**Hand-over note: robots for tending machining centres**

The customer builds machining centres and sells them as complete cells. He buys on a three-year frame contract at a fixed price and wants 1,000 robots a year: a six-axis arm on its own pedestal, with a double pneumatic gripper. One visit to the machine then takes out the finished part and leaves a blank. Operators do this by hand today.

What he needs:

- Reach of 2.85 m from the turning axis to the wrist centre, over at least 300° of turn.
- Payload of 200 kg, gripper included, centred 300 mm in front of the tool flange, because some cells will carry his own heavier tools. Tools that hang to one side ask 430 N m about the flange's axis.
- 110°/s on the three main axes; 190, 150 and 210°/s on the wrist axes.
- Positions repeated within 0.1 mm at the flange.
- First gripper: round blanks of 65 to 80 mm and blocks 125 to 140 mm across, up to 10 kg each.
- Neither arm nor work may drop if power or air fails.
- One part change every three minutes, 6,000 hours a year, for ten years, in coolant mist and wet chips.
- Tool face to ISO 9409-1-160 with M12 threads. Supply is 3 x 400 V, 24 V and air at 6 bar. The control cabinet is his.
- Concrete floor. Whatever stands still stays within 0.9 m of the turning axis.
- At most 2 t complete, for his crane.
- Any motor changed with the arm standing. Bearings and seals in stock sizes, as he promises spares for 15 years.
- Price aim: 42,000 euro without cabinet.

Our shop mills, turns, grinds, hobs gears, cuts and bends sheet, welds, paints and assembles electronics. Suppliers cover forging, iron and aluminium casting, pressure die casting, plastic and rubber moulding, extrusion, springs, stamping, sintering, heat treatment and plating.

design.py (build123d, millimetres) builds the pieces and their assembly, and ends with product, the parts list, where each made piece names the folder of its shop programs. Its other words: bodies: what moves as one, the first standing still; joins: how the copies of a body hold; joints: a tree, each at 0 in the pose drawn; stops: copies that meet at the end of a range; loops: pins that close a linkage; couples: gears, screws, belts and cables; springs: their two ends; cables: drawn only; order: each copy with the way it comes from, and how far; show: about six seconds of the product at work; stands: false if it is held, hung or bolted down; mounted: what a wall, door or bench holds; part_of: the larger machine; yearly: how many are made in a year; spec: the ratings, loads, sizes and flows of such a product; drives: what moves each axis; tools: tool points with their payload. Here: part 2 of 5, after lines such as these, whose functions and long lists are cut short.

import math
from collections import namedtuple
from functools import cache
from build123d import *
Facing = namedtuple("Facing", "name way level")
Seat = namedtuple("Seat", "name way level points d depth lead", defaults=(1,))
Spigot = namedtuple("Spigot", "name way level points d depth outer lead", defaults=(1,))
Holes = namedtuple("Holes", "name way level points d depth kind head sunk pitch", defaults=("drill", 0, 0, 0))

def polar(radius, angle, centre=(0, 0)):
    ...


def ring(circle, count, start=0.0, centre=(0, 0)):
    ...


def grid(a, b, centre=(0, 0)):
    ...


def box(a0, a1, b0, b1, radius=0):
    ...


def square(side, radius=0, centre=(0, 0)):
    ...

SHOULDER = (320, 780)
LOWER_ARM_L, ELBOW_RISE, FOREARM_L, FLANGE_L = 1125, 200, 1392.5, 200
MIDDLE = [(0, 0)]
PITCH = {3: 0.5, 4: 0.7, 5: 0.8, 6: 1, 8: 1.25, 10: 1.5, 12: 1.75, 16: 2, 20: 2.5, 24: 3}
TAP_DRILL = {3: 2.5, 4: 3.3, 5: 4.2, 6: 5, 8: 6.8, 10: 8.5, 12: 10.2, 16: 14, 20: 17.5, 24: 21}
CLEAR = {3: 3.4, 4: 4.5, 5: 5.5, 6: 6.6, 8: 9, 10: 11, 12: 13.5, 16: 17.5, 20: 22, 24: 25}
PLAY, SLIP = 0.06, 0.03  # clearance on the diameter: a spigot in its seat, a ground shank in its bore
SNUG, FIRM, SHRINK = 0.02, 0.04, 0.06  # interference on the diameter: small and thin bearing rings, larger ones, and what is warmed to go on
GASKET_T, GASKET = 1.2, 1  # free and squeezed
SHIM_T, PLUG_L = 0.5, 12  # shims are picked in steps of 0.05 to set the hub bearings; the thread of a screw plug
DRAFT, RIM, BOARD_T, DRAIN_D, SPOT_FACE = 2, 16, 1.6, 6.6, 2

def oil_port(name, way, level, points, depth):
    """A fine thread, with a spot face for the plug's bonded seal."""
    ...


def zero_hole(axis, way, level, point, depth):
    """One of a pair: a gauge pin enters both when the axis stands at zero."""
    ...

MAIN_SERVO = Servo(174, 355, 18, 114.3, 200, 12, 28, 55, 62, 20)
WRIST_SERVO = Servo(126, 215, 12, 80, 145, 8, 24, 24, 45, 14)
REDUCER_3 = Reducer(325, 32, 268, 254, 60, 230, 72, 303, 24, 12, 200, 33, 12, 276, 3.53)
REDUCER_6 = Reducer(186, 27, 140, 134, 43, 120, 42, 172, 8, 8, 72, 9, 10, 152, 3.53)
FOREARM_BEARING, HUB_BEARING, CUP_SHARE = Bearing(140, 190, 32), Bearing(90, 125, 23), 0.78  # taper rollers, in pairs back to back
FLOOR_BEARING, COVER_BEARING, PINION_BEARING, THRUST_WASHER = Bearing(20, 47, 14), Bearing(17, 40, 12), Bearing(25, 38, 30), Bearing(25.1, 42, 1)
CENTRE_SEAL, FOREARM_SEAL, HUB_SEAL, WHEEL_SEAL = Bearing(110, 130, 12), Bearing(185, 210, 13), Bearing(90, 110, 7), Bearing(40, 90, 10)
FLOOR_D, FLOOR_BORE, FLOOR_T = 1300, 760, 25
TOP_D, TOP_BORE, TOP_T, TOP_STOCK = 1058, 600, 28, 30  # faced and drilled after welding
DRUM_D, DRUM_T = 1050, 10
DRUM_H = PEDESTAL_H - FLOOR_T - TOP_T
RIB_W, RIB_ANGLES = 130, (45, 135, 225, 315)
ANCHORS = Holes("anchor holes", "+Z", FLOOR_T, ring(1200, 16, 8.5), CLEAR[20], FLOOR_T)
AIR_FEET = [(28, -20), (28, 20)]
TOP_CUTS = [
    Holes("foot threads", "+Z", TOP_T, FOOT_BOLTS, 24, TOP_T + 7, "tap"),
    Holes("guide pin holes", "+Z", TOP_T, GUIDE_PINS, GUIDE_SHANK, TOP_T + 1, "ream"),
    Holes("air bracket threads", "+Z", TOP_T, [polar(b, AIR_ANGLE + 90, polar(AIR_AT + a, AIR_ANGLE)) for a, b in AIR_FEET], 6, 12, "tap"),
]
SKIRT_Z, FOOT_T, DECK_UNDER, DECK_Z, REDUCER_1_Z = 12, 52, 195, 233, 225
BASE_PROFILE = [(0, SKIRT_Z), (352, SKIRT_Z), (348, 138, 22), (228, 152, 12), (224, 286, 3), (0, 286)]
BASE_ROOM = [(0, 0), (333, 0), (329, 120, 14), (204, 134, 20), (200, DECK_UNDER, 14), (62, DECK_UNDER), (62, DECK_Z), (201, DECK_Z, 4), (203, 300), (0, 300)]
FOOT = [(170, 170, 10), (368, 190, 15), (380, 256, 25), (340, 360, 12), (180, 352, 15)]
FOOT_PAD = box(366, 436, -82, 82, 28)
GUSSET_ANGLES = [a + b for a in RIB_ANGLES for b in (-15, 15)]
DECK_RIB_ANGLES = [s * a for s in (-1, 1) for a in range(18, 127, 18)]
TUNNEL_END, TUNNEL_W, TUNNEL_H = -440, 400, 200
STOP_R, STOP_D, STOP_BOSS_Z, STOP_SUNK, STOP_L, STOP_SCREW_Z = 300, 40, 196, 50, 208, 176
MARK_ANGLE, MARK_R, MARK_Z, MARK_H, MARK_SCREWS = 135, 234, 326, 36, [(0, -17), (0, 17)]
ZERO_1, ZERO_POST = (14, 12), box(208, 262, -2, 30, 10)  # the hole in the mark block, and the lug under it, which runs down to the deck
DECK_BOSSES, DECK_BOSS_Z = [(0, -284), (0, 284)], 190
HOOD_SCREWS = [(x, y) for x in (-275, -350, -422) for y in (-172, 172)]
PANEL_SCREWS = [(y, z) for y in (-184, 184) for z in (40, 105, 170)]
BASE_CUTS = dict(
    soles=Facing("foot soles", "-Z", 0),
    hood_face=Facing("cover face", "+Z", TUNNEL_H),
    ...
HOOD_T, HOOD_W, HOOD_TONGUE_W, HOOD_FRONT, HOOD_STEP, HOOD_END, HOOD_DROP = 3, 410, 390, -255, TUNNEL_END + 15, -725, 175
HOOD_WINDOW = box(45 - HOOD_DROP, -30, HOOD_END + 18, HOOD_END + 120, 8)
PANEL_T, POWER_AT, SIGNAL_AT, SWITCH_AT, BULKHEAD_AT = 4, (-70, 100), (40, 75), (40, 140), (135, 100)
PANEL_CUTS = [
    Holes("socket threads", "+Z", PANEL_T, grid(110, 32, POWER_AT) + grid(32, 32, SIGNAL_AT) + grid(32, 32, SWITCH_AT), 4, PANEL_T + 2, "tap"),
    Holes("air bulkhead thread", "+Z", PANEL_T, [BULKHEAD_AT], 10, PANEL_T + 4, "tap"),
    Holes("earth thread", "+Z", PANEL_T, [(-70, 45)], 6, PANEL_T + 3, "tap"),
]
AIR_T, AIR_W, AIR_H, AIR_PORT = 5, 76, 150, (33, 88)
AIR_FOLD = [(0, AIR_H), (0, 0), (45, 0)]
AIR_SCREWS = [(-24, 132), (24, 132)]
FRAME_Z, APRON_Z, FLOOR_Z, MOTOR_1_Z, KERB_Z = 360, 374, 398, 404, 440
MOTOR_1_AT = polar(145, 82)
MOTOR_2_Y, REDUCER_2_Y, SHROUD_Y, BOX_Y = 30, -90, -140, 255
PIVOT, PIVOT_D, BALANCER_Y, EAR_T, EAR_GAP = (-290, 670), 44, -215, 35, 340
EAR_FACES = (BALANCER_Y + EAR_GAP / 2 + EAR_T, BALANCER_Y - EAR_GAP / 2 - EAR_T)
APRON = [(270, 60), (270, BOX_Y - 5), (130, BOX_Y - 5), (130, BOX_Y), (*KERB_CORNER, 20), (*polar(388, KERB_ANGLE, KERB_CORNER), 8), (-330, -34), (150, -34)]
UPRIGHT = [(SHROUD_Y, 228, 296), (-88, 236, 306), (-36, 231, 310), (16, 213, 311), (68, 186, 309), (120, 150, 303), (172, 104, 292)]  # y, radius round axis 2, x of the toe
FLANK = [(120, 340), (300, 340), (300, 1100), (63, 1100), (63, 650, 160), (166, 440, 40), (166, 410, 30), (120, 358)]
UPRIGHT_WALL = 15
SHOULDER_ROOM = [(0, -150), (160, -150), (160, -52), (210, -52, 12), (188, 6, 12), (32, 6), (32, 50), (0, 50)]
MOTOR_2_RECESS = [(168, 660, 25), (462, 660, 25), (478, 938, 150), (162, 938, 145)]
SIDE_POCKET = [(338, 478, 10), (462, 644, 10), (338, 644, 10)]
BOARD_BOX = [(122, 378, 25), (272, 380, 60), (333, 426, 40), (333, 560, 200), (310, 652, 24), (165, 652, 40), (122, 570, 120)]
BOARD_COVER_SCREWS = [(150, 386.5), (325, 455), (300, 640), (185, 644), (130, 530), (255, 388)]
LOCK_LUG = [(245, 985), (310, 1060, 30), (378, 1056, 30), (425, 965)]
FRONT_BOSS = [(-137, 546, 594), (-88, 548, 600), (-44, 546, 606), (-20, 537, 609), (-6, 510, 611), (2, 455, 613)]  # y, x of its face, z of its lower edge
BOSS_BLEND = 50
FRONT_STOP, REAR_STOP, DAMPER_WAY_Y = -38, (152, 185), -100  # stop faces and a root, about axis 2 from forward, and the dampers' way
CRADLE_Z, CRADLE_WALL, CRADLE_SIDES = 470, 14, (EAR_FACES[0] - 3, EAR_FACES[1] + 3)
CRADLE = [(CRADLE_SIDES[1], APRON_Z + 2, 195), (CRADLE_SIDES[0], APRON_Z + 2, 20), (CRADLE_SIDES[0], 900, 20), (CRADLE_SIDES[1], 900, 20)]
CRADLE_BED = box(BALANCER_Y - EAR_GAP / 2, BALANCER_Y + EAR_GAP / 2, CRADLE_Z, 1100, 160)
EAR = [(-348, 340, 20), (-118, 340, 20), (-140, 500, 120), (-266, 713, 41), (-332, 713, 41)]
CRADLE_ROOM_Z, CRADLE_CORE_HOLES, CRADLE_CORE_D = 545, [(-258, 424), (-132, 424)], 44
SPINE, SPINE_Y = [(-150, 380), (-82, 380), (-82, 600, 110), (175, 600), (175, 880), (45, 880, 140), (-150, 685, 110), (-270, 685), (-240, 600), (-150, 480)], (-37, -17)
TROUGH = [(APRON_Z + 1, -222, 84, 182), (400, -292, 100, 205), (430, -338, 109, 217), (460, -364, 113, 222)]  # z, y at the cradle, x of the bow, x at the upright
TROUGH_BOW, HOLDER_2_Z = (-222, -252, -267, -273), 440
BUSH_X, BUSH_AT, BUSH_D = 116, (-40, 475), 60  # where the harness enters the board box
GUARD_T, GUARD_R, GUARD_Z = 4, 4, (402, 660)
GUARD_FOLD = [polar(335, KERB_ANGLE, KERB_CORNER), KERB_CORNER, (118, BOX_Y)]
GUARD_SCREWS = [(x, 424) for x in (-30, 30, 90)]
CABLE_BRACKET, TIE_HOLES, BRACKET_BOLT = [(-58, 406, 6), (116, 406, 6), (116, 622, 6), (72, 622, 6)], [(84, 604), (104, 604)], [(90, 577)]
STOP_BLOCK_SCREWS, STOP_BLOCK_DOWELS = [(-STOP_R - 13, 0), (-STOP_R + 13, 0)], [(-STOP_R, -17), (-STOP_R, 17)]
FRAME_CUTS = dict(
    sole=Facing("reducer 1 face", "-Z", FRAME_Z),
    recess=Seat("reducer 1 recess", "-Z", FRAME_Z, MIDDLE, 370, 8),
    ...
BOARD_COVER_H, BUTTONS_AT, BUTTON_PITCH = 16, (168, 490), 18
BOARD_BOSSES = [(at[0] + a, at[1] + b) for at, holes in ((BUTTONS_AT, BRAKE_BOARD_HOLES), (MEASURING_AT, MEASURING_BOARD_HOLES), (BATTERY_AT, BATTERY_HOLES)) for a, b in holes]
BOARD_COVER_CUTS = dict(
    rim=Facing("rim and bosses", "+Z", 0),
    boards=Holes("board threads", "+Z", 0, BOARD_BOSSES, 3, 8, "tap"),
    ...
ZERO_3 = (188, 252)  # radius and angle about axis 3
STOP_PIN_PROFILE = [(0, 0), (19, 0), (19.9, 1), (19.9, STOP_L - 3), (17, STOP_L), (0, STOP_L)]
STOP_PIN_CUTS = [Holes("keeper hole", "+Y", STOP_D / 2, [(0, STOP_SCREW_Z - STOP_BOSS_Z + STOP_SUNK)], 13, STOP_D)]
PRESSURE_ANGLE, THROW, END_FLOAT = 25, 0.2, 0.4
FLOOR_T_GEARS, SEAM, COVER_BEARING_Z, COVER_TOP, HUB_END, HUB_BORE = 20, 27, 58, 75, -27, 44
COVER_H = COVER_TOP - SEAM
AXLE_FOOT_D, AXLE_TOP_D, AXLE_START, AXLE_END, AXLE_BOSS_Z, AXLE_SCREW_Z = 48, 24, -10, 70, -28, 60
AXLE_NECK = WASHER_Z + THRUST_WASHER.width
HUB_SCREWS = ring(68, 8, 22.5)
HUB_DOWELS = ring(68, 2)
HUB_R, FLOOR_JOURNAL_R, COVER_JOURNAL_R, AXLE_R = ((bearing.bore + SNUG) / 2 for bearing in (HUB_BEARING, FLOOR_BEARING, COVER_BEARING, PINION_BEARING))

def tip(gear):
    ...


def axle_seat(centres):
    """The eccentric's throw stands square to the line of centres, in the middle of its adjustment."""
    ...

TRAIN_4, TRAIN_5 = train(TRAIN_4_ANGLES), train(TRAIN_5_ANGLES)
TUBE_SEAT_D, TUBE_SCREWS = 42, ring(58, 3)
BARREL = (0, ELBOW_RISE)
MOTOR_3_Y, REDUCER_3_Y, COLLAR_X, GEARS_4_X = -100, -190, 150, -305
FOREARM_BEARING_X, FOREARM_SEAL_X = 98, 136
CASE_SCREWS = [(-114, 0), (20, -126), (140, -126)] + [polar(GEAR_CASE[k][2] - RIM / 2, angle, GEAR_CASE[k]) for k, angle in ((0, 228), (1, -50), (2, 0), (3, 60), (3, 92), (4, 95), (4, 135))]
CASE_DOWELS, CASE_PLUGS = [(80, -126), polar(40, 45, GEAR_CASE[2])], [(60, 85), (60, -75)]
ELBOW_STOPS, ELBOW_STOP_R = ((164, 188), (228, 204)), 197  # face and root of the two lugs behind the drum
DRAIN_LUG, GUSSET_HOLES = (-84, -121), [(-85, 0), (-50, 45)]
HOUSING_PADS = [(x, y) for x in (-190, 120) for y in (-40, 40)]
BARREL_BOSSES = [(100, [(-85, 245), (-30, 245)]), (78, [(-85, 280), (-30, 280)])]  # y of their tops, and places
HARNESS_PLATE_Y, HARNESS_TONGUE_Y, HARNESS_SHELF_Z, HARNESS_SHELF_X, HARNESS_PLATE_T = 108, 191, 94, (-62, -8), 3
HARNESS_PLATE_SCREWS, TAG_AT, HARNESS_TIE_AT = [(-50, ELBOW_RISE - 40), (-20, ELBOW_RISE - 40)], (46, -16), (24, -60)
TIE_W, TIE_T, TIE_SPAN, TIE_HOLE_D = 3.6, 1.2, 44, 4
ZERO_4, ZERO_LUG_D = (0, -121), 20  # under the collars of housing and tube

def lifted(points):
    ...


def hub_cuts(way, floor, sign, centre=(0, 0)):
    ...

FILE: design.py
def gear_floor_cuts(way, floor, sign, centres):
    """The seats in a gearbox floor; sign is that of the way toward the cover."""
    return dict(
        **hub_cuts(way, floor, sign, centres[0]),
        axle=Seat("axle seat", way, floor - sign, [axle_seat(centres)], AXLE_FOOT_D, -AXLE_START - 1, 0.5),
        axle_screw=Holes("axle screw thread", way, floor + sign * AXLE_START, [axle_seat(centres)], 8, 12.5, "tap"),
        shaft=Seat("shaft bearing seat", way, floor - sign, centres[2:3], FLOOR_BEARING.outer - SNUG, FLOOR_BEARING.width - 1, 0.5),
        relief=Seat("shaft bearing relief", way, floor - sign * FLOOR_BEARING.width, centres[2:3], 39, 0.5, 0),
        pilot=Seat("wrist motor pilot", way, floor - sign, centres[3:], WRIST_SERVO.pilot, FLOOR_T_GEARS + 3, 0),
        rim=Facing("gear cover face", way, floor + sign * SEAM),
    )


def gear_cover_cuts(centres, screws, dowels, plugs):
    """A gear cover has its rim on z = 0 and its crown toward -z. It lies metal to metal, on flange sealant."""
    seat, washer = COVER_BEARING_Z - SEAM, AXLE_NECK - SEAM
    return dict(
        rim=Facing("rim", "+Z", 0),
        washer=Seat("thrust washer seat", "+Z", -seat, centres[1:2], 48, washer - seat, 0),
        axle=Seat("axle seat", "+Z", -washer, [axle_seat(centres)], AXLE_TOP_D, AXLE_END - AXLE_NECK + 0.7, 0.5),
        shaft=Seat("shaft bearing seat", "+Z", -seat, centres[2:3], COVER_BEARING.outer - FIRM, COVER_BEARING.width + END_FLOAT, 0.5),
        relief=Seat("shaft bearing relief", "+Z", -seat - COVER_BEARING.width - END_FLOAT, centres[2:3], 33, 0.5, 0),
        dowels=Holes("dowel holes", "+Z", 0, dowels, 8, 13, "ream"),
        screws=Holes("screw holes", "-Z", -14, screws, CLEAR[6], 14),
        plugs=oil_port("oil plug threads", "-Z", -COVER_H, plugs, PLUG_L + 5),
    )


HOUSING_CUTS = dict(
    **gear_floor_cuts("-X", GEARS_4_X, -1, lifted(TRAIN_4)),
    cover=Holes("gear cover threads", "-X", GEARS_4_X - SEAM, lifted(CASE_SCREWS), 6, 13, "tap"),
    dowels=Holes("gear cover dowels", "-X", GEARS_4_X - SEAM, lifted(CASE_DOWELS), 8, 13, "ream"),
    collar=Facing("collar", "+X", COLLAR_X),
    lip=Seat("forearm seal seat", "+X", COLLAR_X, [BARREL], FOREARM_SEAL.outer, COLLAR_X - FOREARM_SEAL_X),
    bearing=Seat("forearm bearing seat", "+X", FOREARM_SEAL_X, [BARREL], FOREARM_BEARING.outer - SHRINK, FOREARM_SEAL_X - FOREARM_BEARING_X),
    pad_4=Facing("motor 4 face", "+X", GEARS_4_X + FLOOR_T_GEARS),
    motor_4=Holes("motor 4 threads", "-X", GEARS_4_X + 1, ring(WRIST_SERVO.circle, 4, 45, lifted(TRAIN_4)[3]), 8, 25, "tap"),
    face=Facing("reducer 3 face", "-Y", REDUCER_3_Y),
    spigot=Seat("reducer 3 seat", "-Y", REDUCER_3_Y, MIDDLE, REDUCER_3.spigot, 14),
    case=Holes("reducer 3 threads", "-Y", REDUCER_3_Y, ring(REDUCER_3.circle, REDUCER_3.count), 12, 31, "tap"),
    pad_3=Facing("motor 3 face", "+Y", MOTOR_3_Y),
    pilot_3=Seat("motor 3 pilot", "+Y", MOTOR_3_Y, MIDDLE, MAIN_SERVO.pilot, 6),
    motor_3=Holes("motor 3 threads", "+Y", MOTOR_3_Y, ring(MAIN_SERVO.circle, 4, 45), 12, 15, "tap"),
    drain=oil_port("axis 3 oil drain", "+Y", -85, [DRAIN_LUG], 42),
    filler=oil_port("axis 3 oil filler", "+Y", -106, [(25, -104)], 25),
    zero_3=zero_hole(3, "+Y", -103, polar(*ZERO_3), 35),
    zero_4=zero_hole(4, "+X", COLLAR_X - 2, *lifted([ZERO_4]), 12),
    gussets=Holes("cable tie holes", "+X", 124, GUSSET_HOLES, DRAIN_D, 27),
    rear_gussets=Holes("rear cable tie holes", "-X", -124, GUSSET_HOLES, DRAIN_D, 27),
    tooling=Holes("tooling holes", "-Y", -185, [polar(181, (3 * face + root) / 4) for face, root in ELBOW_STOPS], DRAIN_D, 28),
    rear_tooling=Holes("drum tooling holes", "+Y", -130, ring(REDUCER_3.circle, 4)[::3], DRAIN_D, 30),
    pads=Holes("accessory threads", "+Z", ELBOW_RISE + 112, HOUSING_PADS, 10, 15, "tap"),
    plate=Holes("harness plate threads", "+Y", HARNESS_PLATE_Y, HARNESS_PLATE_SCREWS, 6, 11, "tap"),
    **{f"bosses_{k}": Holes("clip threads", "+Y", top, points, 6, 9, "tap") for k, (top, points) in enumerate(BARREL_BOSSES)},
)
ELBOW_COVER_CUTS = dict(**gear_cover_cuts(TRAIN_4, CASE_SCREWS, CASE_DOWELS, CASE_PLUGS), tube=Seat("cable tube bore", "+Z", -31, MIDDLE, TUBE_SEAT_D, 17.5, 0),
                        flange=Holes("cable tube threads", "-Z", -COVER_H, TUBE_SCREWS, 4, 9, "tap"))

# ---------------------------------------------------------------- forearm
TUBE_START, WRIST_JOINT, BEARING_SHOULDER, WRIST_PILOT = 85, 900, FOREARM_BEARING_X + FOREARM_BEARING.width, 124
TUBE_PROFILE = [(0, TUBE_START), (73, TUBE_START), (73, 126, 2), (95.5, 127), (95.5, 152), (109, 153), (109, 172, 4), (90, 177, 10), (82, 215, 100), (82, 620, 500), (76, 800, 500), (76, 871, 2), (102, 872), (102, WRIST_JOINT + 5), (0, WRIST_JOINT + 5)]
TUBE_ROOM = [(0, TUBE_START - 15), (32, TUBE_START - 15), (36, 120, 15), (70, 175, 30), (70, 620), (64, 800), (64, 850, 20), (53, 875, 10), (53, WRIST_JOINT + 20), (0, WRIST_JOINT + 20)]
TUBE_D, TUBE_WINDOW, CLAMP_X, CLAMP_W = 164, box(222, 335, -38, 38, 26), 520, 50
WRIST_BOLTS, WRIST_DOWEL, SHAFT_BOLTS, SHAFT_PILOT, SHAFT_FLANGE_T = ring(176, 12, 15), [(0, 88)], ring(122, 16), 90, 20
TUBE_CUTS = dict(
    rear=Facing("rear end", "-X", TUBE_START),
    journal=Spigot("bearing journal", "-X", TUBE_START, MIDDLE, FOREARM_BEARING.bore + SHRINK, BEARING_SHOULDER - TUBE_START, 194),
    step=Spigot("bearing shoulder", "-X", BEARING_SHOULDER, MIDDLE, 160, 4, 194, 0),
    land=Spigot("seal land", "-X", BEARING_SHOULDER + 4, MIDDLE, FOREARM_SEAL.bore, 17, 194, 2),  # wider than the bearing's cone, which passes through the seal
    recess=Seat("shaft recess", "-X", TUBE_START, MIDDLE, SHAFT_PILOT, 5, 0.5),
    shaft=Holes("shaft threads", "-X", TUBE_START, SHAFT_BOLTS, 10, 23, "tap"),
    zero=zero_hole(4, "+X", 172, ZERO_4, 20),
    clip=Holes("clip thread", "+Y", TUBE_D / 2, [(447, 0)], 6, 7, "tap"),
    drain=Holes("drain hole", "-Z", -60, [(488, 60)], DRAIN_D, 32),
    front=Facing("front end", "+X", WRIST_JOINT + 5),
    pilot=Spigot("wrist pilot", "+X", WRIST_JOINT + 5, MIDDLE, WRIST_PILOT - PLAY, 5, 206),
    wrist=Holes("wrist screw holes", "+X", WRIST_JOINT, WRIST_BOLTS, CLEAR[12], 29),
    heads=Spigot("screw face", "-X", 870, MIDDLE, 156, 5, 206, 0),
    dowel=Holes("wrist dowel hole", "+X", WRIST_JOINT, WRIST_DOWEL, 8, 10, "ream"),
)
SHAFT_REAR, SHAFT_FRONT, SHAFT_D = GEARS_4_X - HUB_END + SHIM_T - 4, TUBE_START + 4, 100  # the level forearm's 4900 N m bend it with 45 MPa
SHAFT_PROFILE = [(0, SHAFT_REAR), (SHAFT_D / 2, SHAFT_REAR), (SHAFT_D / 2, 50, 30), (53, 61), (71, 62), (71, SHAFT_FRONT), (0, SHAFT_FRONT)]  # apart from the tube, so that a cutter reaches the journal
SHAFT_CUTS = dict(
    front=Facing("front end", "+X", SHAFT_FRONT),
    pilot=Spigot("flange pilot", "+X", SHAFT_FRONT, MIDDLE, SHAFT_PILOT - PLAY, SHAFT_FRONT - TUBE_START, 144, 0.5),
    screws=Holes("screw holes", "+X", TUBE_START, SHAFT_BOLTS, CLEAR[10], SHAFT_FLANGE_T + 1),
    heads=Spigot("screw face", "-X", TUBE_START - SHAFT_FLANGE_T - 8, MIDDLE, SHAFT_D + 4, 8, 144, 0),
    rear=Facing("rear end", "-X", SHAFT_REAR),
    recess=Seat("hub recess", "-X", SHAFT_REAR, MIDDLE, 2 * HUB_R + PLAY, 4, 0.5),
    threads=Holes("hub threads", "-X", SHAFT_REAR + 4, HUB_SCREWS, 10, 21, "tap"),
    dowel=Holes("hub dowel holes", "-X", SHAFT_REAR + 4, HUB_DOWELS, 8, 10, "ream"),
)
CLAMP_T, CLAMP_SPLIT, CLAMP_ANGLE, CLAMP_SEAT = 10, 1, 45, 14
CLAMP_R = TUBE_D / 2 + CLAMP_T
CLAMP_SCREWS = grid(TUBE_D + CLAMP_T, CLAMP_W - 16, (0, CLAMP_W / 2))
COUPLING_ANGLE, COUPLING_STUD = 15, 8  # from the joint
SADDLE_THREADS = Holes("screw threads", "-Y", CLAMP_SPLIT, CLAMP_SCREWS, 4, 12, "tap")
COUPLING_THREAD = Holes("coupling thread", "+X", CLAMP_R, [(0, CLAMP_W / 2)], 10, CLAMP_T + 4, "tap")
STRAP_HOLES = Holes("screw holes", "+Y", 40, CLAMP_SCREWS, CLEAR[4], 40, head=8, sunk=40 - CLAMP_SEAT)

# ---------------------------------------------------------------- wrist
WRIST_REAR, FORK_HALF, FORK_END = WRIST_JOINT - FOREARM_L, 96, -209
GEARS_5_Y = FORK_HALF + FLOOR_T_GEARS
CABLE_RIM_Y, CABLE_COVER_H = -126, 42
GEAR_CHEEK = [(0, 0, 111), (-215, -489, 600), (-398, 0, 86), (-215, 489, 600)]  # circles
CABLE_CHEEK = [(0, 0, 104), (-120, -498, 600), (-322, 0, 92), (-120, 498, 600)]
WRIST_NECK = [(0, WRIST_REAR), (102, WRIST_REAR), (103, -440, 200), (88, -330), (0, -330)]
WRIST_NECK_ROOM = [(0, WRIST_REAR - 15), (56, WRIST_REAR - 15), (56, -456, 6), (84, -452, 12), (70, -350, 10), (0, -350)]
CHEEK_SCREWS = [(x, s * z) for x, z in ((79, 66), (5, 103), (-95, 103), (-185, 103), (-280, 99.5), (-432, 70)) for s in (-1, 1)]
CHEEK_DOWELS, CHEEK_PLUGS, CHEEK_SPARES = ([(x, z), (x, -z)] for x, z in ((-140, 103), (-138, 35), (-105, 39)))
ZERO_5 = polar(118, 7)
CABLE_COVER_SCREWS = [(x, s * z) for x, z in ((68, 68), (-110, 94), (-360, 75)) for s in (-1, 1)]
FORK_CUTS = dict(
    **gear_floor_cuts("+Y", GEARS_5_Y, 1, TRAIN_5),
    cover=Holes("gear cover threads", "+Y", GEARS_5_Y + SEAM, CHEEK_SCREWS, 6, 13, "tap"),
    dowels=Holes("gear cover dowels", "+Y", GEARS_5_Y + SEAM, CHEEK_DOWELS, 8, 13, "ream"),
    motor=Holes("motor 5 threads", "+Y", GEARS_5_Y - 1, ring(WRIST_SERVO.circle, 4, 45, TRAIN_5[3]), 8, 25, "tap"),
    cable_rim=Facing("cable cover face", "-Y", CABLE_RIM_Y),
    pad=Facing("motor 5 face", "-Y", FORK_HALF),
    **{"far_" + key: cut for key, cut in hub_cuts("-Y", -GEARS_5_Y, -1).items()},
    zero=zero_hole(5, "+Y", GEARS_5_Y, ZERO_5, FLOOR_T_GEARS),
    cable_cover=Holes("cable cover threads", "-Y", CABLE_RIM_Y, CABLE_COVER_SCREWS, 6, 13, "tap"),
    rear=Facing("forearm face", "-X", WRIST_REAR),
    recess=Seat("forearm recess", "-X", WRIST_REAR, MIDDLE, WRIST_PILOT, 7),
    forearm=Holes("forearm threads", "-X", WRIST_REAR, WRIST_BOLTS, 12, 28, "tap"),
    dowel=Holes("forearm dowel hole", "-X", WRIST_REAR, WRIST_DOWEL, 8, 12, "ream"),
    dampers=Holes("axis 5 damper threads", "+X", FORK_END, [(0, -33), (0, 33)], 10, 19, "tap"),  # met at 131 degrees
)
WRIST_COVER_CUTS = dict(**gear_cover_cuts(TRAIN_5, CHEEK_SCREWS, CHEEK_DOWELS, CHEEK_PLUGS), spare=Holes("accessory threads", "-Z", -COVER_H, CHEEK_SPARES, 6, 8, "tap"))
CABLE_COVER_CUTS = dict(rim=Facing("rim", "-Z", 0), screws=Holes("screw holes", "+Z", 9, CABLE_COVER_SCREWS, CLEAR[6], 9))
TILT_REAR, REDUCER_6_X, TILT_HALF = -62, 128, GEARS_5_Y + HUB_END - SHIM_T + 4
TILT_PROFILE = [(0, TILT_REAR), (86, TILT_REAR), (82, 70, 40), (93, 98, 15), (93, REDUCER_6_X), (0, REDUCER_6_X)]
TILT_BORE, MOTOR_COVER_SCREWS = 136, ring(156, 4, 45)
ZERO_6_ANGLE = 15
TILT_CUTS = dict(
    front=Facing("reducer 6 face", "+X", REDUCER_6_X),
    spigot=Seat("reducer 6 seat", "+X", REDUCER_6_X, MIDDLE, REDUCER_6.spigot, 14),
    case=Holes("reducer 6 threads", "+X", REDUCER_6_X, ring(REDUCER_6.circle, REDUCER_6.count), 8, 16, "tap"),
    rear=Facing("motor cover face", "-X", TILT_REAR),
    cover=Holes("motor cover threads", "-X", TILT_REAR, MOTOR_COVER_SCREWS, 6, 13, "tap"),
    **{side + cut.name: cut for side, way, s in (("left ", "+Y", 1), ("right ", "-Y", -1)) for cut in (
        Facing("hub face", way, s * TILT_HALF),
        Seat("hub recess", way, s * TILT_HALF, MIDDLE, 2 * HUB_R + PLAY, 4, 0.5),
        Holes("hub threads", way, s * (TILT_HALF - 4), HUB_SCREWS, 10, 35, "tap"))},
    dowel=Holes("hub dowel holes", "+Y", TILT_HALF - 4, HUB_DOWELS, 8, 10, "ream"),
    zero_5=zero_hole(5, "+Y", 93, ZERO_5, 11),
    zero_6=zero_hole(6, "+X", REDUCER_6_X, polar(REDUCER_6.circle / 2, ZERO_6_ANGLE + 90), 10),
)
MOTOR_COVER_PROFILE = [(0, 0), (86, 0), (85.5, 12, 2), (72, 13), (70, 78, 16), (0, 80)]
MOTOR_COVER_ROOM = [(0, -5), (68, -5), (65, 73, 11), (0, 75)]
MOTOR_COVER_CUTS = dict(rim=Facing("rim", "-Z", 0), screws=Holes("screw holes", "+Z", 14, MOTOR_COVER_SCREWS, CLEAR[6], 14, head=11, sunk=4))
DISC_T, TOOL_CIRCLE, TOOL_RECESS, RECESS_DEPTH = 28, 160, 100, 8  # tool face to ISO 9409-1-160-11-M12
TOOL_HOLES, ZERO_6, DISC_SEAT = ring(TOOL_CIRCLE, 12), polar(REDUCER_6.circle / 2, ZERO_6_ANGLE), REDUCER_6_X + REDUCER_6.front - FLANGE_L
DISC_PROFILE = [(15, DISC_SEAT), (REDUCER_6.output / 2, DISC_SEAT), (REDUCER_6.output / 2, DISC_SEAT - 3.5), (60.5, DISC_SEAT - 4), (66, DISC_SEAT - 4), (70, -DISC_T), (98, -DISC_T), (100, -26),
                (100, -1), (99, 0), (51, 0), (TOOL_RECESS / 2, -1), (TOOL_RECESS / 2, -RECESS_DEPTH), (15, -RECESS_DEPTH)]
DISC_CUTS = [
    Holes("reducer screw holes", "+Z", -RECESS_DEPTH, ring(REDUCER_6.out_circle, REDUCER_6.out_count), CLEAR[10], -DISC_SEAT - RECESS_DEPTH, head=17, sunk=10.5),
    zero_hole(6, "+Z", 0, ZERO_6, DISC_T + 1),
    Holes("tool threads", "+Z", 0, TOOL_HOLES[1:], 12, DISC_T + 4, "tap"),
    Holes("tool dowel hole", "+Z", 0, TOOL_HOLES[:1], 12, 14, "ream"),
]

# ---------------------------------------------------------------- gripper, z away from the tool flange
PLATE_SIDE, PLATE_CORNER, PLATE_T, ROWS, GRIPPER_X = 400, 12, 16, (-145, 145), 0
RAIL_SCREWS = [(x, 0) for x in range(-170, 71, 60)]
CARRIAGE_SCREWS, GRIPPER_SCREWS = grid(50, 35), grid(120, 64)
SLIDE_Z, SLIDE_T, SLIDE_L = 52, 16, 166
GRIPPER_L, GUIDE_L, GUIDE_Z, GRIPPER_H, JAW_Z = 146, 212, 148, 108, 184  # the cylinder block, and the longer guide for the jaws
JAW_X, JAW_SLOT_Z, JAW_SCREWS = (44, 100), (154, 167), [(54, 0), (72, 0)]
JAW_RANGE, SLIDE_RANGE = (-20, 3), (-5, 15)
FOOT_X, FOOT_H, FINGER_BACK = 42, 20, 112
WIDE_JAW_W, WIDE_JAW_FACE, WIDE_JAW_END, PAD_T, BACKING_T = 140, 92, 288, 16, 12
FINGER_W, FINGER_FACE, FINGER_END, TOE_T, TOE_X = 44, 84, 262, 22, 48


def angle_jaw(face, end):
    return [(FOOT_X, JAW_Z), (FINGER_BACK, JAW_Z, 2), (FINGER_BACK, end), (face, end), (face, JAW_Z + FOOT_H, 11), (FOOT_X, JAW_Z + FOOT_H, 2)]


WIDE_JAW, FINGER = angle_jaw(WIDE_JAW_FACE, WIDE_JAW_END), angle_jaw(FINGER_FACE, FINGER_END)
PAD_SCREWS, TOE_SCREWS = grid(116, 26, (0, 266)), [((FINGER_FACE + FINGER_BACK) / 2, y) for y in (-13, 13)]
VEE_X, VEE_Z, VEE_HALF, VEE_DEPTH = 50, 238, 19, 6  # 145 degrees: both flanks bear on bars of 60 to 100, which clear the toe and its insert
VEE_LIP = VEE_X - VEE_DEPTH
VEE_PAD = [(FINGER_FACE, VEE_Z - VEE_HALF), (FINGER_FACE, FINGER_END), (VEE_LIP, FINGER_END), (VEE_LIP, VEE_Z + VEE_HALF), (VEE_X, VEE_Z, 11), (VEE_LIP, VEE_Z - VEE_HALF)]  # the toe keeps it from turning
TOE = box(TOE_X, FINGER_BACK, -FINGER_W / 2, FINGER_W / 2, 3)
BRACKET_X, BRACKET_T, PUSHER_Z, PUSHER_D = 168, 16, SLIDE_Z + SLIDE_T / 2, 56
PUSHER_BRACKET = [(-48, PLATE_T - PUSHER_Z), (48, PLATE_T - PUSHER_Z), (48, 50, 40), (-48, 50, 40)]
SLIDE_PLATE = box(-SLIDE_L / 2, SLIDE_L / 2, -45, 45, 5)
FLAT_PAD, BACKING_STRIP = (box(-WIDE_JAW_W / 2, WIDE_JAW_W / 2, start, WIDE_JAW_END, 3) for start in (234, 244))
PAD_GROOVES, PAD_GROOVE_DEPTH = [box(y - 5.5, y + 5.5, 226, 296, 3.5) for y in (-26, 26)], 4
PUSHER_SCREWS, BRACKET_SCREWS = ring(72, 6), (-36, 36)
GRIPPER_HALF, GRIPPER_PORTS, PORT_Z, PUSHER_PORTS = 43, (-28, 26), 88, (-45, -8)
RACK, RACK_Z = box(-10, 62, 0.5, 10), (144, 153)  # the racks' teeth and their pinion are left out
SWITCH_RAIL_X, SWITCH_RAIL_Y, SWITCH_RAIL_H, SWITCH_RAIL_SCREWS, SWITCHES_X = (-157, 125), 191, 26, [(-145, 0), (113, 0)], (-110, -45, 55)
VALVES_AT, VALVE_SCREWS, SENSOR_AT = (-150, 0), [(0, -48), (0, 48)], (-184, -184)
PLATE_CUTS = dict(
    recess=Seat("centring recess", "-Z", 0, MIDDLE, TOOL_RECESS, 5, 0.5),
    flange=Holes("flange screw holes", "-Z", 0, TOOL_HOLES[1::2], CLEAR[12], PLATE_T),
    dowel=Holes("dowel hole", "-Z", 0, TOOL_HOLES[:1], 12, PLATE_T + 1, "ream"),
    rails=Holes("rail threads", "-Z", 0, [(x, y) for y in ROWS for x, _ in RAIL_SCREWS], 6, PLATE_T + 2, "tap"),
    brackets=Holes("bracket screw holes", "-Z", 0, [(BRACKET_X + BRACKET_T / 2, y + b) for y in ROWS for b in BRACKET_SCREWS], CLEAR[8], PLATE_T, head=15, sunk=9),
    valves=Holes("valve threads", "-Z", 0, [(VALVES_AT[0] + a, VALVES_AT[1] + b) for a, b in VALVE_SCREWS], 6, PLATE_T + 2, "tap"),
    sensor=Holes("sensor thread", "-Z", 0, [SENSOR_AT], 12, PLATE_T + 4, "tap"),
    switches=Holes("switch rail threads", "-Z", 0, [(x, -SWITCH_RAIL_Y) for x, _ in SWITCH_RAIL_SCREWS], 6, PLATE_T + 2, "tap"),
    gauge=Holes("way for the gauge pin", "-Z", 0, [ZERO_6], CLEAR[8], PLATE_T),
)
CENTRING_PROFILE = [(45, -RECESS_DEPTH), (49, -RECESS_DEPTH), ((TOOL_RECESS - PLAY) / 2, 1 - RECESS_DEPTH), ((TOOL_RECESS - PLAY) / 2, 4), (49, 5), (45, 5)]
SLIDE_CUTS = [
    Holes("carriage screw holes", "+Z", SLIDE_T, CARRIAGE_SCREWS, CLEAR[6], SLIDE_T, head=11, sunk=7),
    Holes("gripper threads", "+Z", SLIDE_T, GRIPPER_SCREWS, 8, SLIDE_T + 3, "tap"),
    Holes("rod thread", "+X", SLIDE_L / 2, [(0, SLIDE_T / 2)], 8, 15, "tap"),
]
BRACKET_CUTS = [
    Seat("cylinder bore", "+Z", BRACKET_T, MIDDLE, PUSHER_D, BRACKET_T + 0.5, 0.5),
    Holes("cylinder threads", "+Z", BRACKET_T, PUSHER_SCREWS, 6, BRACKET_T + 2, "tap"),
    Holes("plate threads", "-Y", PLATE_T - PUSHER_Z, [(b, BRACKET_T / 2) for b in BRACKET_SCREWS], 8, 16, "tap"),
]
JAW_SCREW_HOLES = Holes("jaw screw holes", "+Y", JAW_Z + FOOT_H + 3, JAW_SCREWS, CLEAR[8], FOOT_H + 3, head=15, sunk=10)
WIDE_JAW_CUTS = [JAW_SCREW_HOLES, Holes("pad screw holes", "+X", FINGER_BACK, [(z, y) for y, z in PAD_SCREWS], CLEAR[6], FINGER_BACK - WIDE_JAW_FACE)]
FINGER_CUTS = [JAW_SCREW_HOLES, Holes("pad screw hole", "+X", FINGER_BACK, [(VEE_Z, 0)], CLEAR[8], FINGER_BACK - FINGER_FACE), Holes("toe threads", "+Y", FINGER_END, TOE_SCREWS, 6, 17, "tap")]
VEE_PAD_CUTS = [Holes("screw thread", "+X", FINGER_FACE, [(VEE_Z, 0)], 8, 14, "tap")]
TOE_CUTS = [Holes("screw holes", "+Z", TOE_T, TOE_SCREWS, CLEAR[6], TOE_T, head=11, sunk=7), Holes("gripping insert thread", "-X", TOE_X, [(0, TOE_T / 2)], 6, 12, "tap")]
FLAT_PAD_CUTS = [Holes("screw threads", "+Z", PAD_T, PAD_SCREWS, 6, PAD_T + 2, "tap")]
BACKING_CUTS = [Holes("screw holes", "+Z", BACKING_T, PAD_SCREWS, CLEAR[6], BACKING_T, head=11, sunk=6.5)]
STOP_BLOCK, STOP_BLOCK_H, MARK_BLOCK = square(56, 6), 50, box(-22, 22, -30, 30, 5)
STOP_BLOCK_CUTS = [Holes("screw holes", "+Z", STOP_BLOCK_H, [(x + STOP_R, y) for x, y in STOP_BLOCK_SCREWS], CLEAR[12], STOP_BLOCK_H, head=20, sunk=13),
                   Holes("dowel holes", "-Z", 0, [(x + STOP_R, y) for x, y in STOP_BLOCK_DOWELS], 10, 25, "ream")]
MARK_CUTS = [Holes("screw holes", "+Z", MARK_H, MARK_SCREWS, CLEAR[6], MARK_H, head=11, sunk=16), Holes("calibration pin hole", "+Z", MARK_H, MIDDLE, 8, 16, "ream"),
             zero_hole(1, "-Y", MARK_BLOCK[0][1], ZERO_1, 30), Holes("way for the gauge pin", "+Y", MARK_BLOCK[2][1], [ZERO_1], CLEAR[6], 32)]
PLUG_1_ANGLE, PLUG_1_Z = 90, 308
TAG, TAG_T, TAG_Y, HARNESS_Y, HARNESS_Z = (208, 255), 0.5, 242, 215, HARNESS_TIE_AT[1] + TIE_SPAN / 2
WARNING, WARNING_T = box(-25, 25, -15, 15, 4), 1


# ================================================================ features
def direction(way):
    return Vector(*(float(way[0] + "1") * (way[1] == axis) for axis in "XYZ"))


def across(axis, level=0.0):
    """The sketch plane across an axis."""
    return {"X": Plane.YZ.offset(level), "Y": Plane.XZ.offset(-level), "Z": Plane.XY.offset(level)}[axis]


def mouth(way, level, point=(0, 0)):
    """A place on a face that looks that way, with z out of the face."""
    plane = across(way[1], level)
    return Plane(plane.from_local_coords(point), plane.x_dir, direction(way)).location


def outline(points):
    """A face inside straight lines, with the corners rounded that have a radius."""
    corners, runs = [Vector(*p[:2]) for p in points], []
    for k, point in enumerate(points):
        here, radius = corners[k], point[2] if len(point) > 2 else 0
        back, on = (corners[k - 1] - here).normalized(), (corners[(k + 1) % len(points)] - here).normalized()
        half = math.radians(back.get_angle(on)) / 2
        leg = radius / math.tan(half)
        runs.append((here + back * leg, here + (back + on).normalized() * (radius / math.sin(half) - radius), here + on * leg) if radius else (here,))
    return joined(runs)


def hull(circles, inset=0.0):
    """A face inside a band laid anticlockwise round circles (a, b, radius)."""
    normals = [math.degrees(math.atan2(q[1] - p[1], q[0] - p[0]) - math.acos((p[2] - q[2]) / math.dist(p[:2], q[:2]))) for p, q in zip(circles, circles[1:] + circles[:1])]
    sweeps = [(normals[k - 1], (normals[k] - normals[k - 1]) % 360) for k in range(len(circles))]
    return joined([[Vector(*polar(c[2] - inset, start + sweep * f, c)) for f in (0, 0.5, 1)] for c, (start, sweep) in zip(circles, sweeps)])


def joined(runs):
    edges = []
    for run, following in zip(runs, runs[1:] + runs[:1]):
        edges += [Edge.make_three_point_arc(*run[k:k + 3]) for k in range(0, len(run) - 2, 2)]
        edges.append(Edge.make_line(run[-1], following[0]))
    return Face(Wire(edges))


def shrunk(points, inset):
    """An anticlockwise outline moved inward."""
    moved = []
    for before, here, after in zip(points[-1:] + points, points, points[1:] + points[:1]):
        a, b = (Vector(p[1] - q[1], q[0] - p[0]).normalized() for p, q in ((before, here), (here, after)))
        shift = (a + b) * (inset / (1 + a.dot(b)))
        moved.append((here[0] + shift.X, here[1] + shift.Y, max(here[2] - inset, 3)))
    return moved


def disc(d, centre=(0, 0)):
    return Face(Wire.make_circle(d / 2, Plane((*centre, 0))))


def turned(profile, axis="Z", centre=(0, 0), mode=Mode.ADD):
    """Revolves a profile of (radius, level) about an axis."""
    plane, along = across(axis), direction("+" + axis)
    origin = plane.from_local_coords(centre)
    revolve(Plane(origin, plane.y_dir * -1, along.cross(plane.y_dir)) * outline(profile), Axis(origin, along), mode=mode)


def prism(shape, axis, start, end, mode=Mode.ADD):
    """Extrudes a face or an outline along an axis."""
    face = outline(shape) if isinstance(shape, list) else shape
    extrude(across(axis, start) * face, end - start, dir=direction("+" + axis), mode=mode)


def lofted(sections, axis, mode=Mode.ADD, ruled=True, turns=(0,)):
    """Lofts through (level, face or outline) along an axis, and repeats that about z."""
    body = loft([across(axis, level) * (outline(shape) if isinstance(shape, list) else shape) for level, shape in sections], ruled=ruled, mode=Mode.PRIVATE)
    add([Rot(0, 0, turn) * body for turn in turns], mode=mode)


def drafted(points, axis, start, end, mode=Mode.ADD, turns=(0,)):
    """An outline that narrows from start to end by the draft."""
    lofted([(start, points), (end, shrunk(points, abs(end - start) * math.tan(math.radians(DRAFT))))], axis, mode, turns=turns)


def bosses(points, d, axis, root, top, slope=DRAFT, mode=Mode.ADD):
    for point in points:
        turned([(0, root), (d / 2 + abs(top - root) * math.tan(math.radians(slope)), root), (d / 2, top), (0, top)], axis, point, mode)


def blend(radius):
    """Rounds the edges where the last feature meets the rest."""
    fillet(edges(Select.NEW), radius)


def cut_profile(cut):
    """What a cutter takes away, as (radius, height over the face)."""
    r = cut.d / 2
    if isinstance(cut, Spigot):
        return [(r - cut.lead, 0), (cut.outer / 2, 0), (cut.outer / 2, -cut.depth), (r, -cut.depth), *([(r, -cut.lead)] if cut.lead else [])]
    if isinstance(cut, Seat):
        return [(0, 0), *([(r + cut.lead, 0)] if cut.lead else []), (r, -cut.lead), (r, -cut.depth), (0, -cut.depth)]
    top = [(0, 0), (cut.head / 2, 0), (cut.head / 2, -cut.sunk), (r, -cut.sunk)] if cut.head else [(0, 0), (r, 0)]
    drill, depth = pilot_hole(cut)
    point = drill / 2 * math.tan(math.radians(20))
    return [*top, (r, -cut.depth), *([(drill / 2, -cut.depth), (drill / 2, -depth)] if depth > cut.depth else []), (0, -depth - point)]


def pilot_hole(cut):
    """The drill that opens a hole, and its depth at full diameter."""
    if cut.kind == "tap":
        return cut.d - cut.pitch if cut.pitch else TAP_DRILL[cut.d], cut.depth + 2 * (cut.pitch or PITCH[cut.d])
    if cut.kind in ("ream", "bore"):
        return cut.d - (0.2 if cut.d <= 13 else 0.5), cut.depth + 1
    return cut.d, cut.depth


def listed(cuts):
    return list(cuts.values()) if isinstance(cuts, dict) else list(cuts)


def machine(cuts):
    """Cuts seats, spigots and holes. Faced planes are drawn at size."""
    for kinds in ((Seat, Spigot), Holes):
        tools = [(cut, Solid.revolve(Plane.XZ * outline(cut_profile(cut)), 360, Axis.Z)) for cut in listed(cuts) if isinstance(cut, kinds)]
        if tools:
            add([mouth(cut.way, cut.level, point) * tool for cut, tool in tools for point in cut.points], clean=False, mode=Mode.SUBTRACT)


def pierce(points, d, axis, start, end):
    extrude([across(axis, start) * disc(d, point) for point in points], end - start, dir=direction("+" + axis), mode=Mode.SUBTRACT)


def folded(path, thickness, radius):
    """The section of a sheet that lies to the left of a path, with that inside radius at each bend."""
    under, over = [], []
    for k, here in enumerate(path):
        a, b = (Vector(p[1] - q[1], q[0] - p[0]).normalized() for p, q in (path[max(k - 1, 0):][:2], path[min(k, len(path) - 2):][:2]))
        shift, turn = (a + b) * (thickness / (1 + a.dot(b))), a.cross(b).Z
        radii = (0, 0) if abs(turn) < 1e-9 else (radius + thickness, radius) if turn > 0 else (radius, radius + thickness)
        under.append((*here, radii[0]))
        over.append((here[0] + shift.X, here[1] + shift.Y, radii[1]))
    return under + over[::-1]


def cut_teeth(gear):
    """Involute gaps, with a tooth on +x."""
    pitch, angle = gear.module * gear.teeth / 2, math.radians(PRESSURE_ANGLE)
    base, root, top = pitch * math.cos(angle), pitch - 1.25 * gear.module, tip(gear) + 0.1

    def flank(radius, side):
        pressure = math.acos(min(base / radius, 1))
        tooth = (math.pi * gear.module / 2 - gear.thinned) / (2 * pitch) + math.tan(angle) - angle - math.tan(pressure) + pressure
        return Vector(*polar(radius, side * (180 / gear.teeth - math.degrees(tooth))))

    low = max(base, root)
    radii = (low, (2 * low + pitch) / 3, pitch, (pitch + top) / 2, top)
    runs = [[flank(r, -1) for r in radii], [Vector(top + 1, 0)], [flank(r, 1) for r in radii[::-1]]]
    gap = joined(runs + ([[flank(root, 1)], [flank(root, -1)]] if base > root else []))
    gaps = [Pos(0, 0, gear.start) * Rot(0, 0, 360 * (k + 0.5) / gear.teeth) * gap for k in range(gear.teeth)]
    extrude(gaps, gear.end - gear.start, dir=(0, 0, 1), mode=Mode.SUBTRACT)


def casting(skin, room, cuts):
    with BuildPart() as piece:
        add(skin)
        add(room, mode=Mode.SUBTRACT)
        machine(cuts)
    return piece.part


def turning(profile, cuts=()):
    with BuildPart() as piece:
        turned(profile)
        machine(cuts)
    return piece.part


def plate(shape, start, end, cuts=()):
    with BuildPart() as piece:
        prism(shape, "Z", start, end)
        machine(cuts)
    return piece.part


# ================================================================ pedestal
def make_floor_flange():
    with BuildPart() as piece:
        with BuildSketch():
            Circle(FLOOR_D / 2)
            Circle(FLOOR_BORE / 2, mode=Mode.SUBTRACT)
        extrude(amount=FLOOR_T)
        machine([ANCHORS])
    return piece.part


def make_drum_half():
    with BuildPart() as piece:
        with BuildSketch():
            Circle(DRUM_D / 2)
            Circle(DRUM_D / 2 - DRUM_T, mode=Mode.SUBTRACT)
            Rectangle(DRUM_D, DRUM_D, align=(Align.CENTER, Align.MIN), mode=Mode.INTERSECT)
        extrude(amount=DRUM_H)
    return piece.part


def make_pedestal_rib():
    with BuildPart() as piece:
        with BuildSketch() as flat:
            Rectangle(RIB_W, DRUM_H, align=(Align.MAX, Align.MIN))
            chamfer(flat.vertices().group_by(Axis.X)[-1], 15)  # clears the drum's seams
        extrude(amount=DRUM_T)
    return piece.part


def make_top_plate():
    with BuildPart() as piece:
        with BuildSketch():
            Circle(TOP_D / 2)
            Circle(TOP_BORE / 2, mode=Mode.SUBTRACT)
        extrude(amount=TOP_T)
        machine(TOP_CUTS)
    return piece.part


def make_air_bracket():
    with BuildPart() as piece:
        prism(folded(AIR_FOLD, AIR_T, AIR_T), "Z", -AIR_W / 2, AIR_W / 2)
        pierce(AIR_FEET, CLEAR[6], "Y", 0, AIR_T)
        pierce([(z, y) for y, z in AIR_SCREWS], CLEAR[6], "X", 0, AIR_T)
    return piece.part


# ================================================================ base
def cable_tunnel():
    with BuildPart() as tunnel:
        lofted([(SKIRT_Z, box(TUNNEL_END, -160, -TUNNEL_W / 2, TUNNEL_W / 2, 4)), (TUNNEL_H, box(TUNNEL_END, -205, 5 - TUNNEL_W / 2, TUNNEL_W / 2 - 5, 4))], "Z")
        prism([(HOOD_FRONT, TUNNEL_H), (HOOD_FRONT + 4, TUNNEL_H - 3), (0, TUNNEL_H - 3), (0, TUNNEL_H)], "Y", -TUNNEL_W, TUNNEL_W, Mode.SUBTRACT)
    return tunnel.part


@cache
def base_skin():
    with BuildPart() as skin:
        turned(BASE_PROFILE)
        lofted([(132, box(212, 334, -14, 14, 10)), (195, box(214, 270, -9, 9, 7))], "Z", turns=DECK_RIB_ANGLES)
        blend(5)
        drafted(box(200, 340, -48, 48, 24), "Z", 110, STOP_BOSS_Z)
        blend(6)
        for foot in (FOOT, [(x, -y, radius) for x, y, radius in FOOT[::-1]]):
            drafted(foot, "Z", SKIRT_Z, FOOT_T, turns=(0, 180))
        drafted(FOOT_PAD, "Z", SKIRT_Z, 0, turns=RIB_ANGLES)
        lofted([(SKIRT_Z, box(330, 396, -10.5, 10.5, 7)), (FOOT_T - 4, box(330, 394, -9, 9, 6)), (122, box(330, 349, -6, 6, 4))], "Z", turns=GUSSET_ANGLES)
        add(cable_tunnel())
        bosses(DECK_BOSSES, 32, "Z", 138, DECK_BOSS_Z)
        drafted(ZERO_POST, "Z", 140, BASE_CUTS["zero"].level, turns=[MARK_ANGLE])
    return skin.part


@cache
def base_room():
    with BuildPart() as room:
        turned(BASE_ROOM)
        prism(box(-173, 173, 30, 180, 18), "X", TUNNEL_END - 15, -222)
        prism(box(-402, -290, -150, 150, 25), "Z", 170, TUNNEL_H + 15)
        bosses(BASE_CUTS["holders"].points, 26, "Z", TUNNEL_H, BASE_CUTS["holders"].level, mode=Mode.SUBTRACT)
    return room.part


def make_base():
    return casting(base_skin(), base_room(), BASE_CUTS)


def hood_fold():
    return [(-HOOD_W / 2, -HOOD_DROP), (-HOOD_W / 2, 0), (HOOD_W / 2, 0), (HOOD_W / 2, -HOOD_DROP)]

def make_base_cover():
    """Closes the cable tunnel and guards the plugs; z runs along the base's x."""
    with BuildPart() as piece:
        prism(folded(hood_fold(), HOOD_T, HOOD_T), "Z", HOOD_END, HOOD_STEP)
        prism(box(-HOOD_TONGUE_W / 2, HOOD_TONGUE_W / 2, 0, HOOD_T), "Z", HOOD_STEP, HOOD_FRONT)
        prism(HOOD_WINDOW, "X", -HOOD_W, HOOD_W, Mode.SUBTRACT)
        pierce([(y, x) for x, y in HOOD_SCREWS], CLEAR[6], "Y", 0, HOOD_T)
    return piece.part


def gasket(outer, inner, holes):
    with BuildPart() as piece:
        prism(outer, "Z", 0, GASKET_T)
        prism(inner, "Z", 0, GASKET_T, Mode.SUBTRACT)
        pierce(holes, CLEAR[6], "Z", 0, GASKET_T)
    return piece.part


def make_base_gasket():
    return gasket(box(TUNNEL_END, HOOD_FRONT, -194, 194, 5), box(-402, -290, -150, 150, 25), HOOD_SCREWS)


def make_connector_plate():
    with BuildPart() as piece:
        prism(box(-196, 196, SKIRT_Z + 2, TUNNEL_H - 2, 6), "Z", 0, PANEL_T)
        prism(box(POWER_AT[0] - 44, POWER_AT[0] + 44, POWER_AT[1] - 18, POWER_AT[1] + 18, 3), "Z", 0, PANEL_T, Mode.SUBTRACT)
        pierce([SIGNAL_AT, SWITCH_AT], 28, "Z", 0, PANEL_T)
        pierce(PANEL_SCREWS, CLEAR[6], "Z", 0, PANEL_T)
        machine(PANEL_CUTS)
    return piece.part


def make_stop_pin():
    return turning(STOP_PIN_PROFILE, STOP_PIN_CUTS)


def make_stop_block():
    return plate(STOP_BLOCK, 0, STOP_BLOCK_H, STOP_BLOCK_CUTS)


def make_zero_mark_block():
    return plate(MARK_BLOCK, 0, MARK_H, MARK_CUTS)


# ================================================================ frame
def upright(inset):
    """The drop-shaped wall that carries axis 2 and flares toward the turntable."""
    lofted([(y, hull([(toe, 436, 46), (*SHOULDER, radius), (168, 402, 34)], inset)) for y, radius, toe in UPRIGHT], "Y", ruled=False)
    prism([(y - 1.1 * inset, *rest) for y, *rest in FLANK], "X", 0, 600, Mode.SUBTRACT)


def front_boss():
    """It swells out of the shoulder's round. A ledge on the arm's side stops the lower arm."""
    with BuildPart() as boss:
        lofted([(y, [(400, z - 62), (x, z, 12), (x - 4, 690, 300), (x - 22, 775), (400, 775)]) for y, x, z in FRONT_BOSS], "Y", ruled=False)
        way = outline([SHOULDER, polar(400, FRONT_STOP, SHOULDER), polar(400, 20, SHOULDER)])
        prism(way, "Y", SHROUD_Y, DAMPER_WAY_Y, Mode.SUBTRACT)
    return boss.part


def cradle(inset):
    with BuildPart() as body:
        prism(shrunk(CRADLE, inset), "X", -400, -100)
        prism(shrunk(CRADLE_BED, -inset), "X", -400, -100, Mode.SUBTRACT)
        prism(shrunk(EAR, inset), "Y", EAR_FACES[1], EAR_FACES[0], Mode.INTERSECT)
        if inset:
            split(bisect_by=across("Z", CRADLE_ROOM_Z), keep=Keep.BOTTOM)
        else:
            blend(11)
    return body.part


def trough():
    def sections(inset):
        return [(z, shrunk([(-230, side, 20), (bow, y, 150), (front, -100, 20), (front, -50, 20), (150, -8, 20), (-230, -8, 20)], inset)) for (z, side, bow, front), y in zip(TROUGH, TROUGH_BOW)]

    with BuildPart() as body:
        lofted(sections(0), "Z", ruled=False)
        lofted([(z + FLOOR_Z - APRON_Z - 2, plan) for z, plan in sections(CRADLE_WALL - 2)], "Z", Mode.SUBTRACT, ruled=False)
        prism(box(-160, 300, -500, -128), "Z", APRON_Z, CRADLE_Z, Mode.INTERSECT)
    return body.part


def spine():
    with BuildPart() as wall:
        prism(SPINE, "Y", *SPINE_Y)
        fillet(wall.faces().filter_by(Plane.XZ).edges(), 7)
    return wall.part


@cache
def frame_skin():
    with BuildPart() as skin:
        upright(0)
        blend(16)
        add(front_boss())
        fillet(edges(Select.NEW).filter_by_position(Axis.Y, DAMPER_WAY_Y + 5, BOX_Y), BOSS_BLEND)
        add(spine())
        blend(10)
        turned([(0, FRAME_Z), (230, FRAME_Z), (228, FLOOR_Z), (0, FLOOR_Z)])
        prism(APRON, "Z", APRON_Z, FLOOR_Z)
        prism(folded([(130, BOX_Y), *GUARD_FOLD[1::-1]], 14, 6), "Z", FLOOR_Z, KERB_Z)
        prism(square(MAIN_SERVO.side + 4, 30, MOTOR_1_AT), "Z", FLOOR_Z, MOTOR_1_Z)
        lofted([(15, SIDE_POCKET), (200, shrunk(SIDE_POCKET, -4))], "Y", Mode.SUBTRACT)
        prism(BOARD_BOX, "Y", 20, BOX_Y + 4)
        lofted([(MOTOR_2_Y + 3, MOTOR_2_RECESS), (80, shrunk(MOTOR_2_RECESS, -5))], "Y", Mode.SUBTRACT)
        blend(5)
        bosses(FRAME_CUTS["breather"].points, 34, "X", 305, FRAME_CUTS["breather"].level)
        bosses([BUSH_AT], BUSH_D + 22, "X", BUSH_X + 22, BUSH_X)
        prism(LOCK_LUG, "Y", -98, -55)
        blend(8)
        face, root = REAR_STOP
        prism([polar(215, face, SHOULDER), (*polar(284, face, SHOULDER), 6), (*polar(280, face + 8, SHOULDER), 30), polar(215, root, SHOULDER)], "Y", -136, -92)
        add([trough(), cradle(0)])
        bosses(FRAME_CUTS["holder"].points, 26, "Z", FLOOR_Z - 4, HOLDER_2_Z, 5)
        for face, side in zip(EAR_FACES, (1, -1)):
            bosses([PIVOT], 80, "Y", face - side * 15, face)
    return skin.part


@cache
def frame_room():
    with BuildPart() as room:
        upright(UPRIGHT_WALL)
        prism(box(SHROUD_Y + UPRIGHT_WALL, BOX_Y, FLOOR_Z + 8, 640, 10), "X", 0, 600, Mode.INTERSECT)
        prism(shrunk(BOARD_BOX, RIM), "Y", 40, BOX_Y + 20)
        prism(shrunk(SIDE_POCKET, -RIM), "Y", 0, 200, Mode.SUBTRACT)
        turned([(0, -150), (226, -150), (226, -40), (200, 30), (170, 56), (0, 56)], "Y", SHOULDER, Mode.SUBTRACT)
        prism(disc(BUSH_D, BUSH_AT), "X", BUSH_X - 15, BUSH_X + 60)
        add(cradle(CRADLE_WALL))
        for hole in CRADLE_CORE_HOLES:
            prism(disc(CRADLE_CORE_D, hole), "X", -365, -320)  # the wall between them keeps the cradle stiff in torsion
        turned(SHOULDER_ROOM, "Y", SHOULDER)
        bosses(FRAME_CUTS["motor_2"].points, 26, "Y", 10, -4, 20, Mode.SUBTRACT)  # they keep the motor's threads out of the oil
        prism(disc(118), "Z", FRAME_Z - 15, MOTOR_1_Z + 15)
        prism(disc(64, MOTOR_1_AT), "Z", FRAME_Z - 15, MOTOR_1_Z + 15)
    return room.part


def make_frame():
    return casting(frame_skin(), frame_room(), FRAME_CUTS)


def make_cable_bracket():
    with BuildPart() as piece:
        prism(CABLE_BRACKET, "Z", 0, AIR_T)
        pierce(GUARD_SCREWS + TIE_HOLES + BRACKET_BOLT, CLEAR[6], "Z", 0, AIR_T)
    return piece.part


def make_frame_guard():
    with BuildPart() as piece:
        prism(folded(GUARD_FOLD, GUARD_T, GUARD_R), "Z", *GUARD_Z)
        pierce(GUARD_SCREWS + TIE_HOLES + BRACKET_BOLT, CLEAR[6], "Y", BOX_Y, BOX_Y + GUARD_T)
    return piece.part


@cache
def board_cover_skin():
    (x, z), top = BUTTONS_AT, -BOARD_COVER_H
    with BuildPart() as skin:
        lofted([(0, BOARD_BOX), (top + 5, shrunk(BOARD_BOX, 0.6)), (top + 1.5, shrunk(BOARD_BOX, 2.2)), (top, shrunk(BOARD_BOX, 6))], "Z")
        lofted([(top, box(x - 27, x + 27, z - 76, z + 76, 26)), (top - 7, box(x - 24, x + 24, z - 73, z + 73, 23))], "Z")  # guard round the buttons
        lofted([(top, box(x - 15, x + 15, z - 64, z + 64, 14)), (top - 7, box(x - 18, x + 18, z - 67, z + 67, 17))], "Z", Mode.SUBTRACT)
        lofted([(top, box(255, 315, 436, 500, 8)), (top - 4, box(259, 311, 440, 496, 5))], "Z")
    return skin.part


@cache
def board_cover_room():
    with BuildPart() as room:
        lofted([(5, shrunk(BOARD_BOX, RIM - 1)), (6 - BOARD_COVER_H, shrunk(BOARD_BOX, RIM + 1))], "Z")
        bosses(BOARD_BOSSES, 8, "Z", -BOARD_COVER_H, 6, 3, Mode.SUBTRACT)
        bosses(BOARD_COVER_CUTS["plug"].points, 24, "Z", -BOARD_COVER_H, PLUG_L - BOARD_COVER_H, 8, Mode.SUBTRACT)
    return room.part


def make_board_cover():
    return casting(board_cover_skin(), board_cover_room(), BOARD_COVER_CUTS)


def make_board_gasket():
    return gasket(BOARD_BOX, shrunk(BOARD_BOX, RIM), BOARD_COVER_SCREWS)
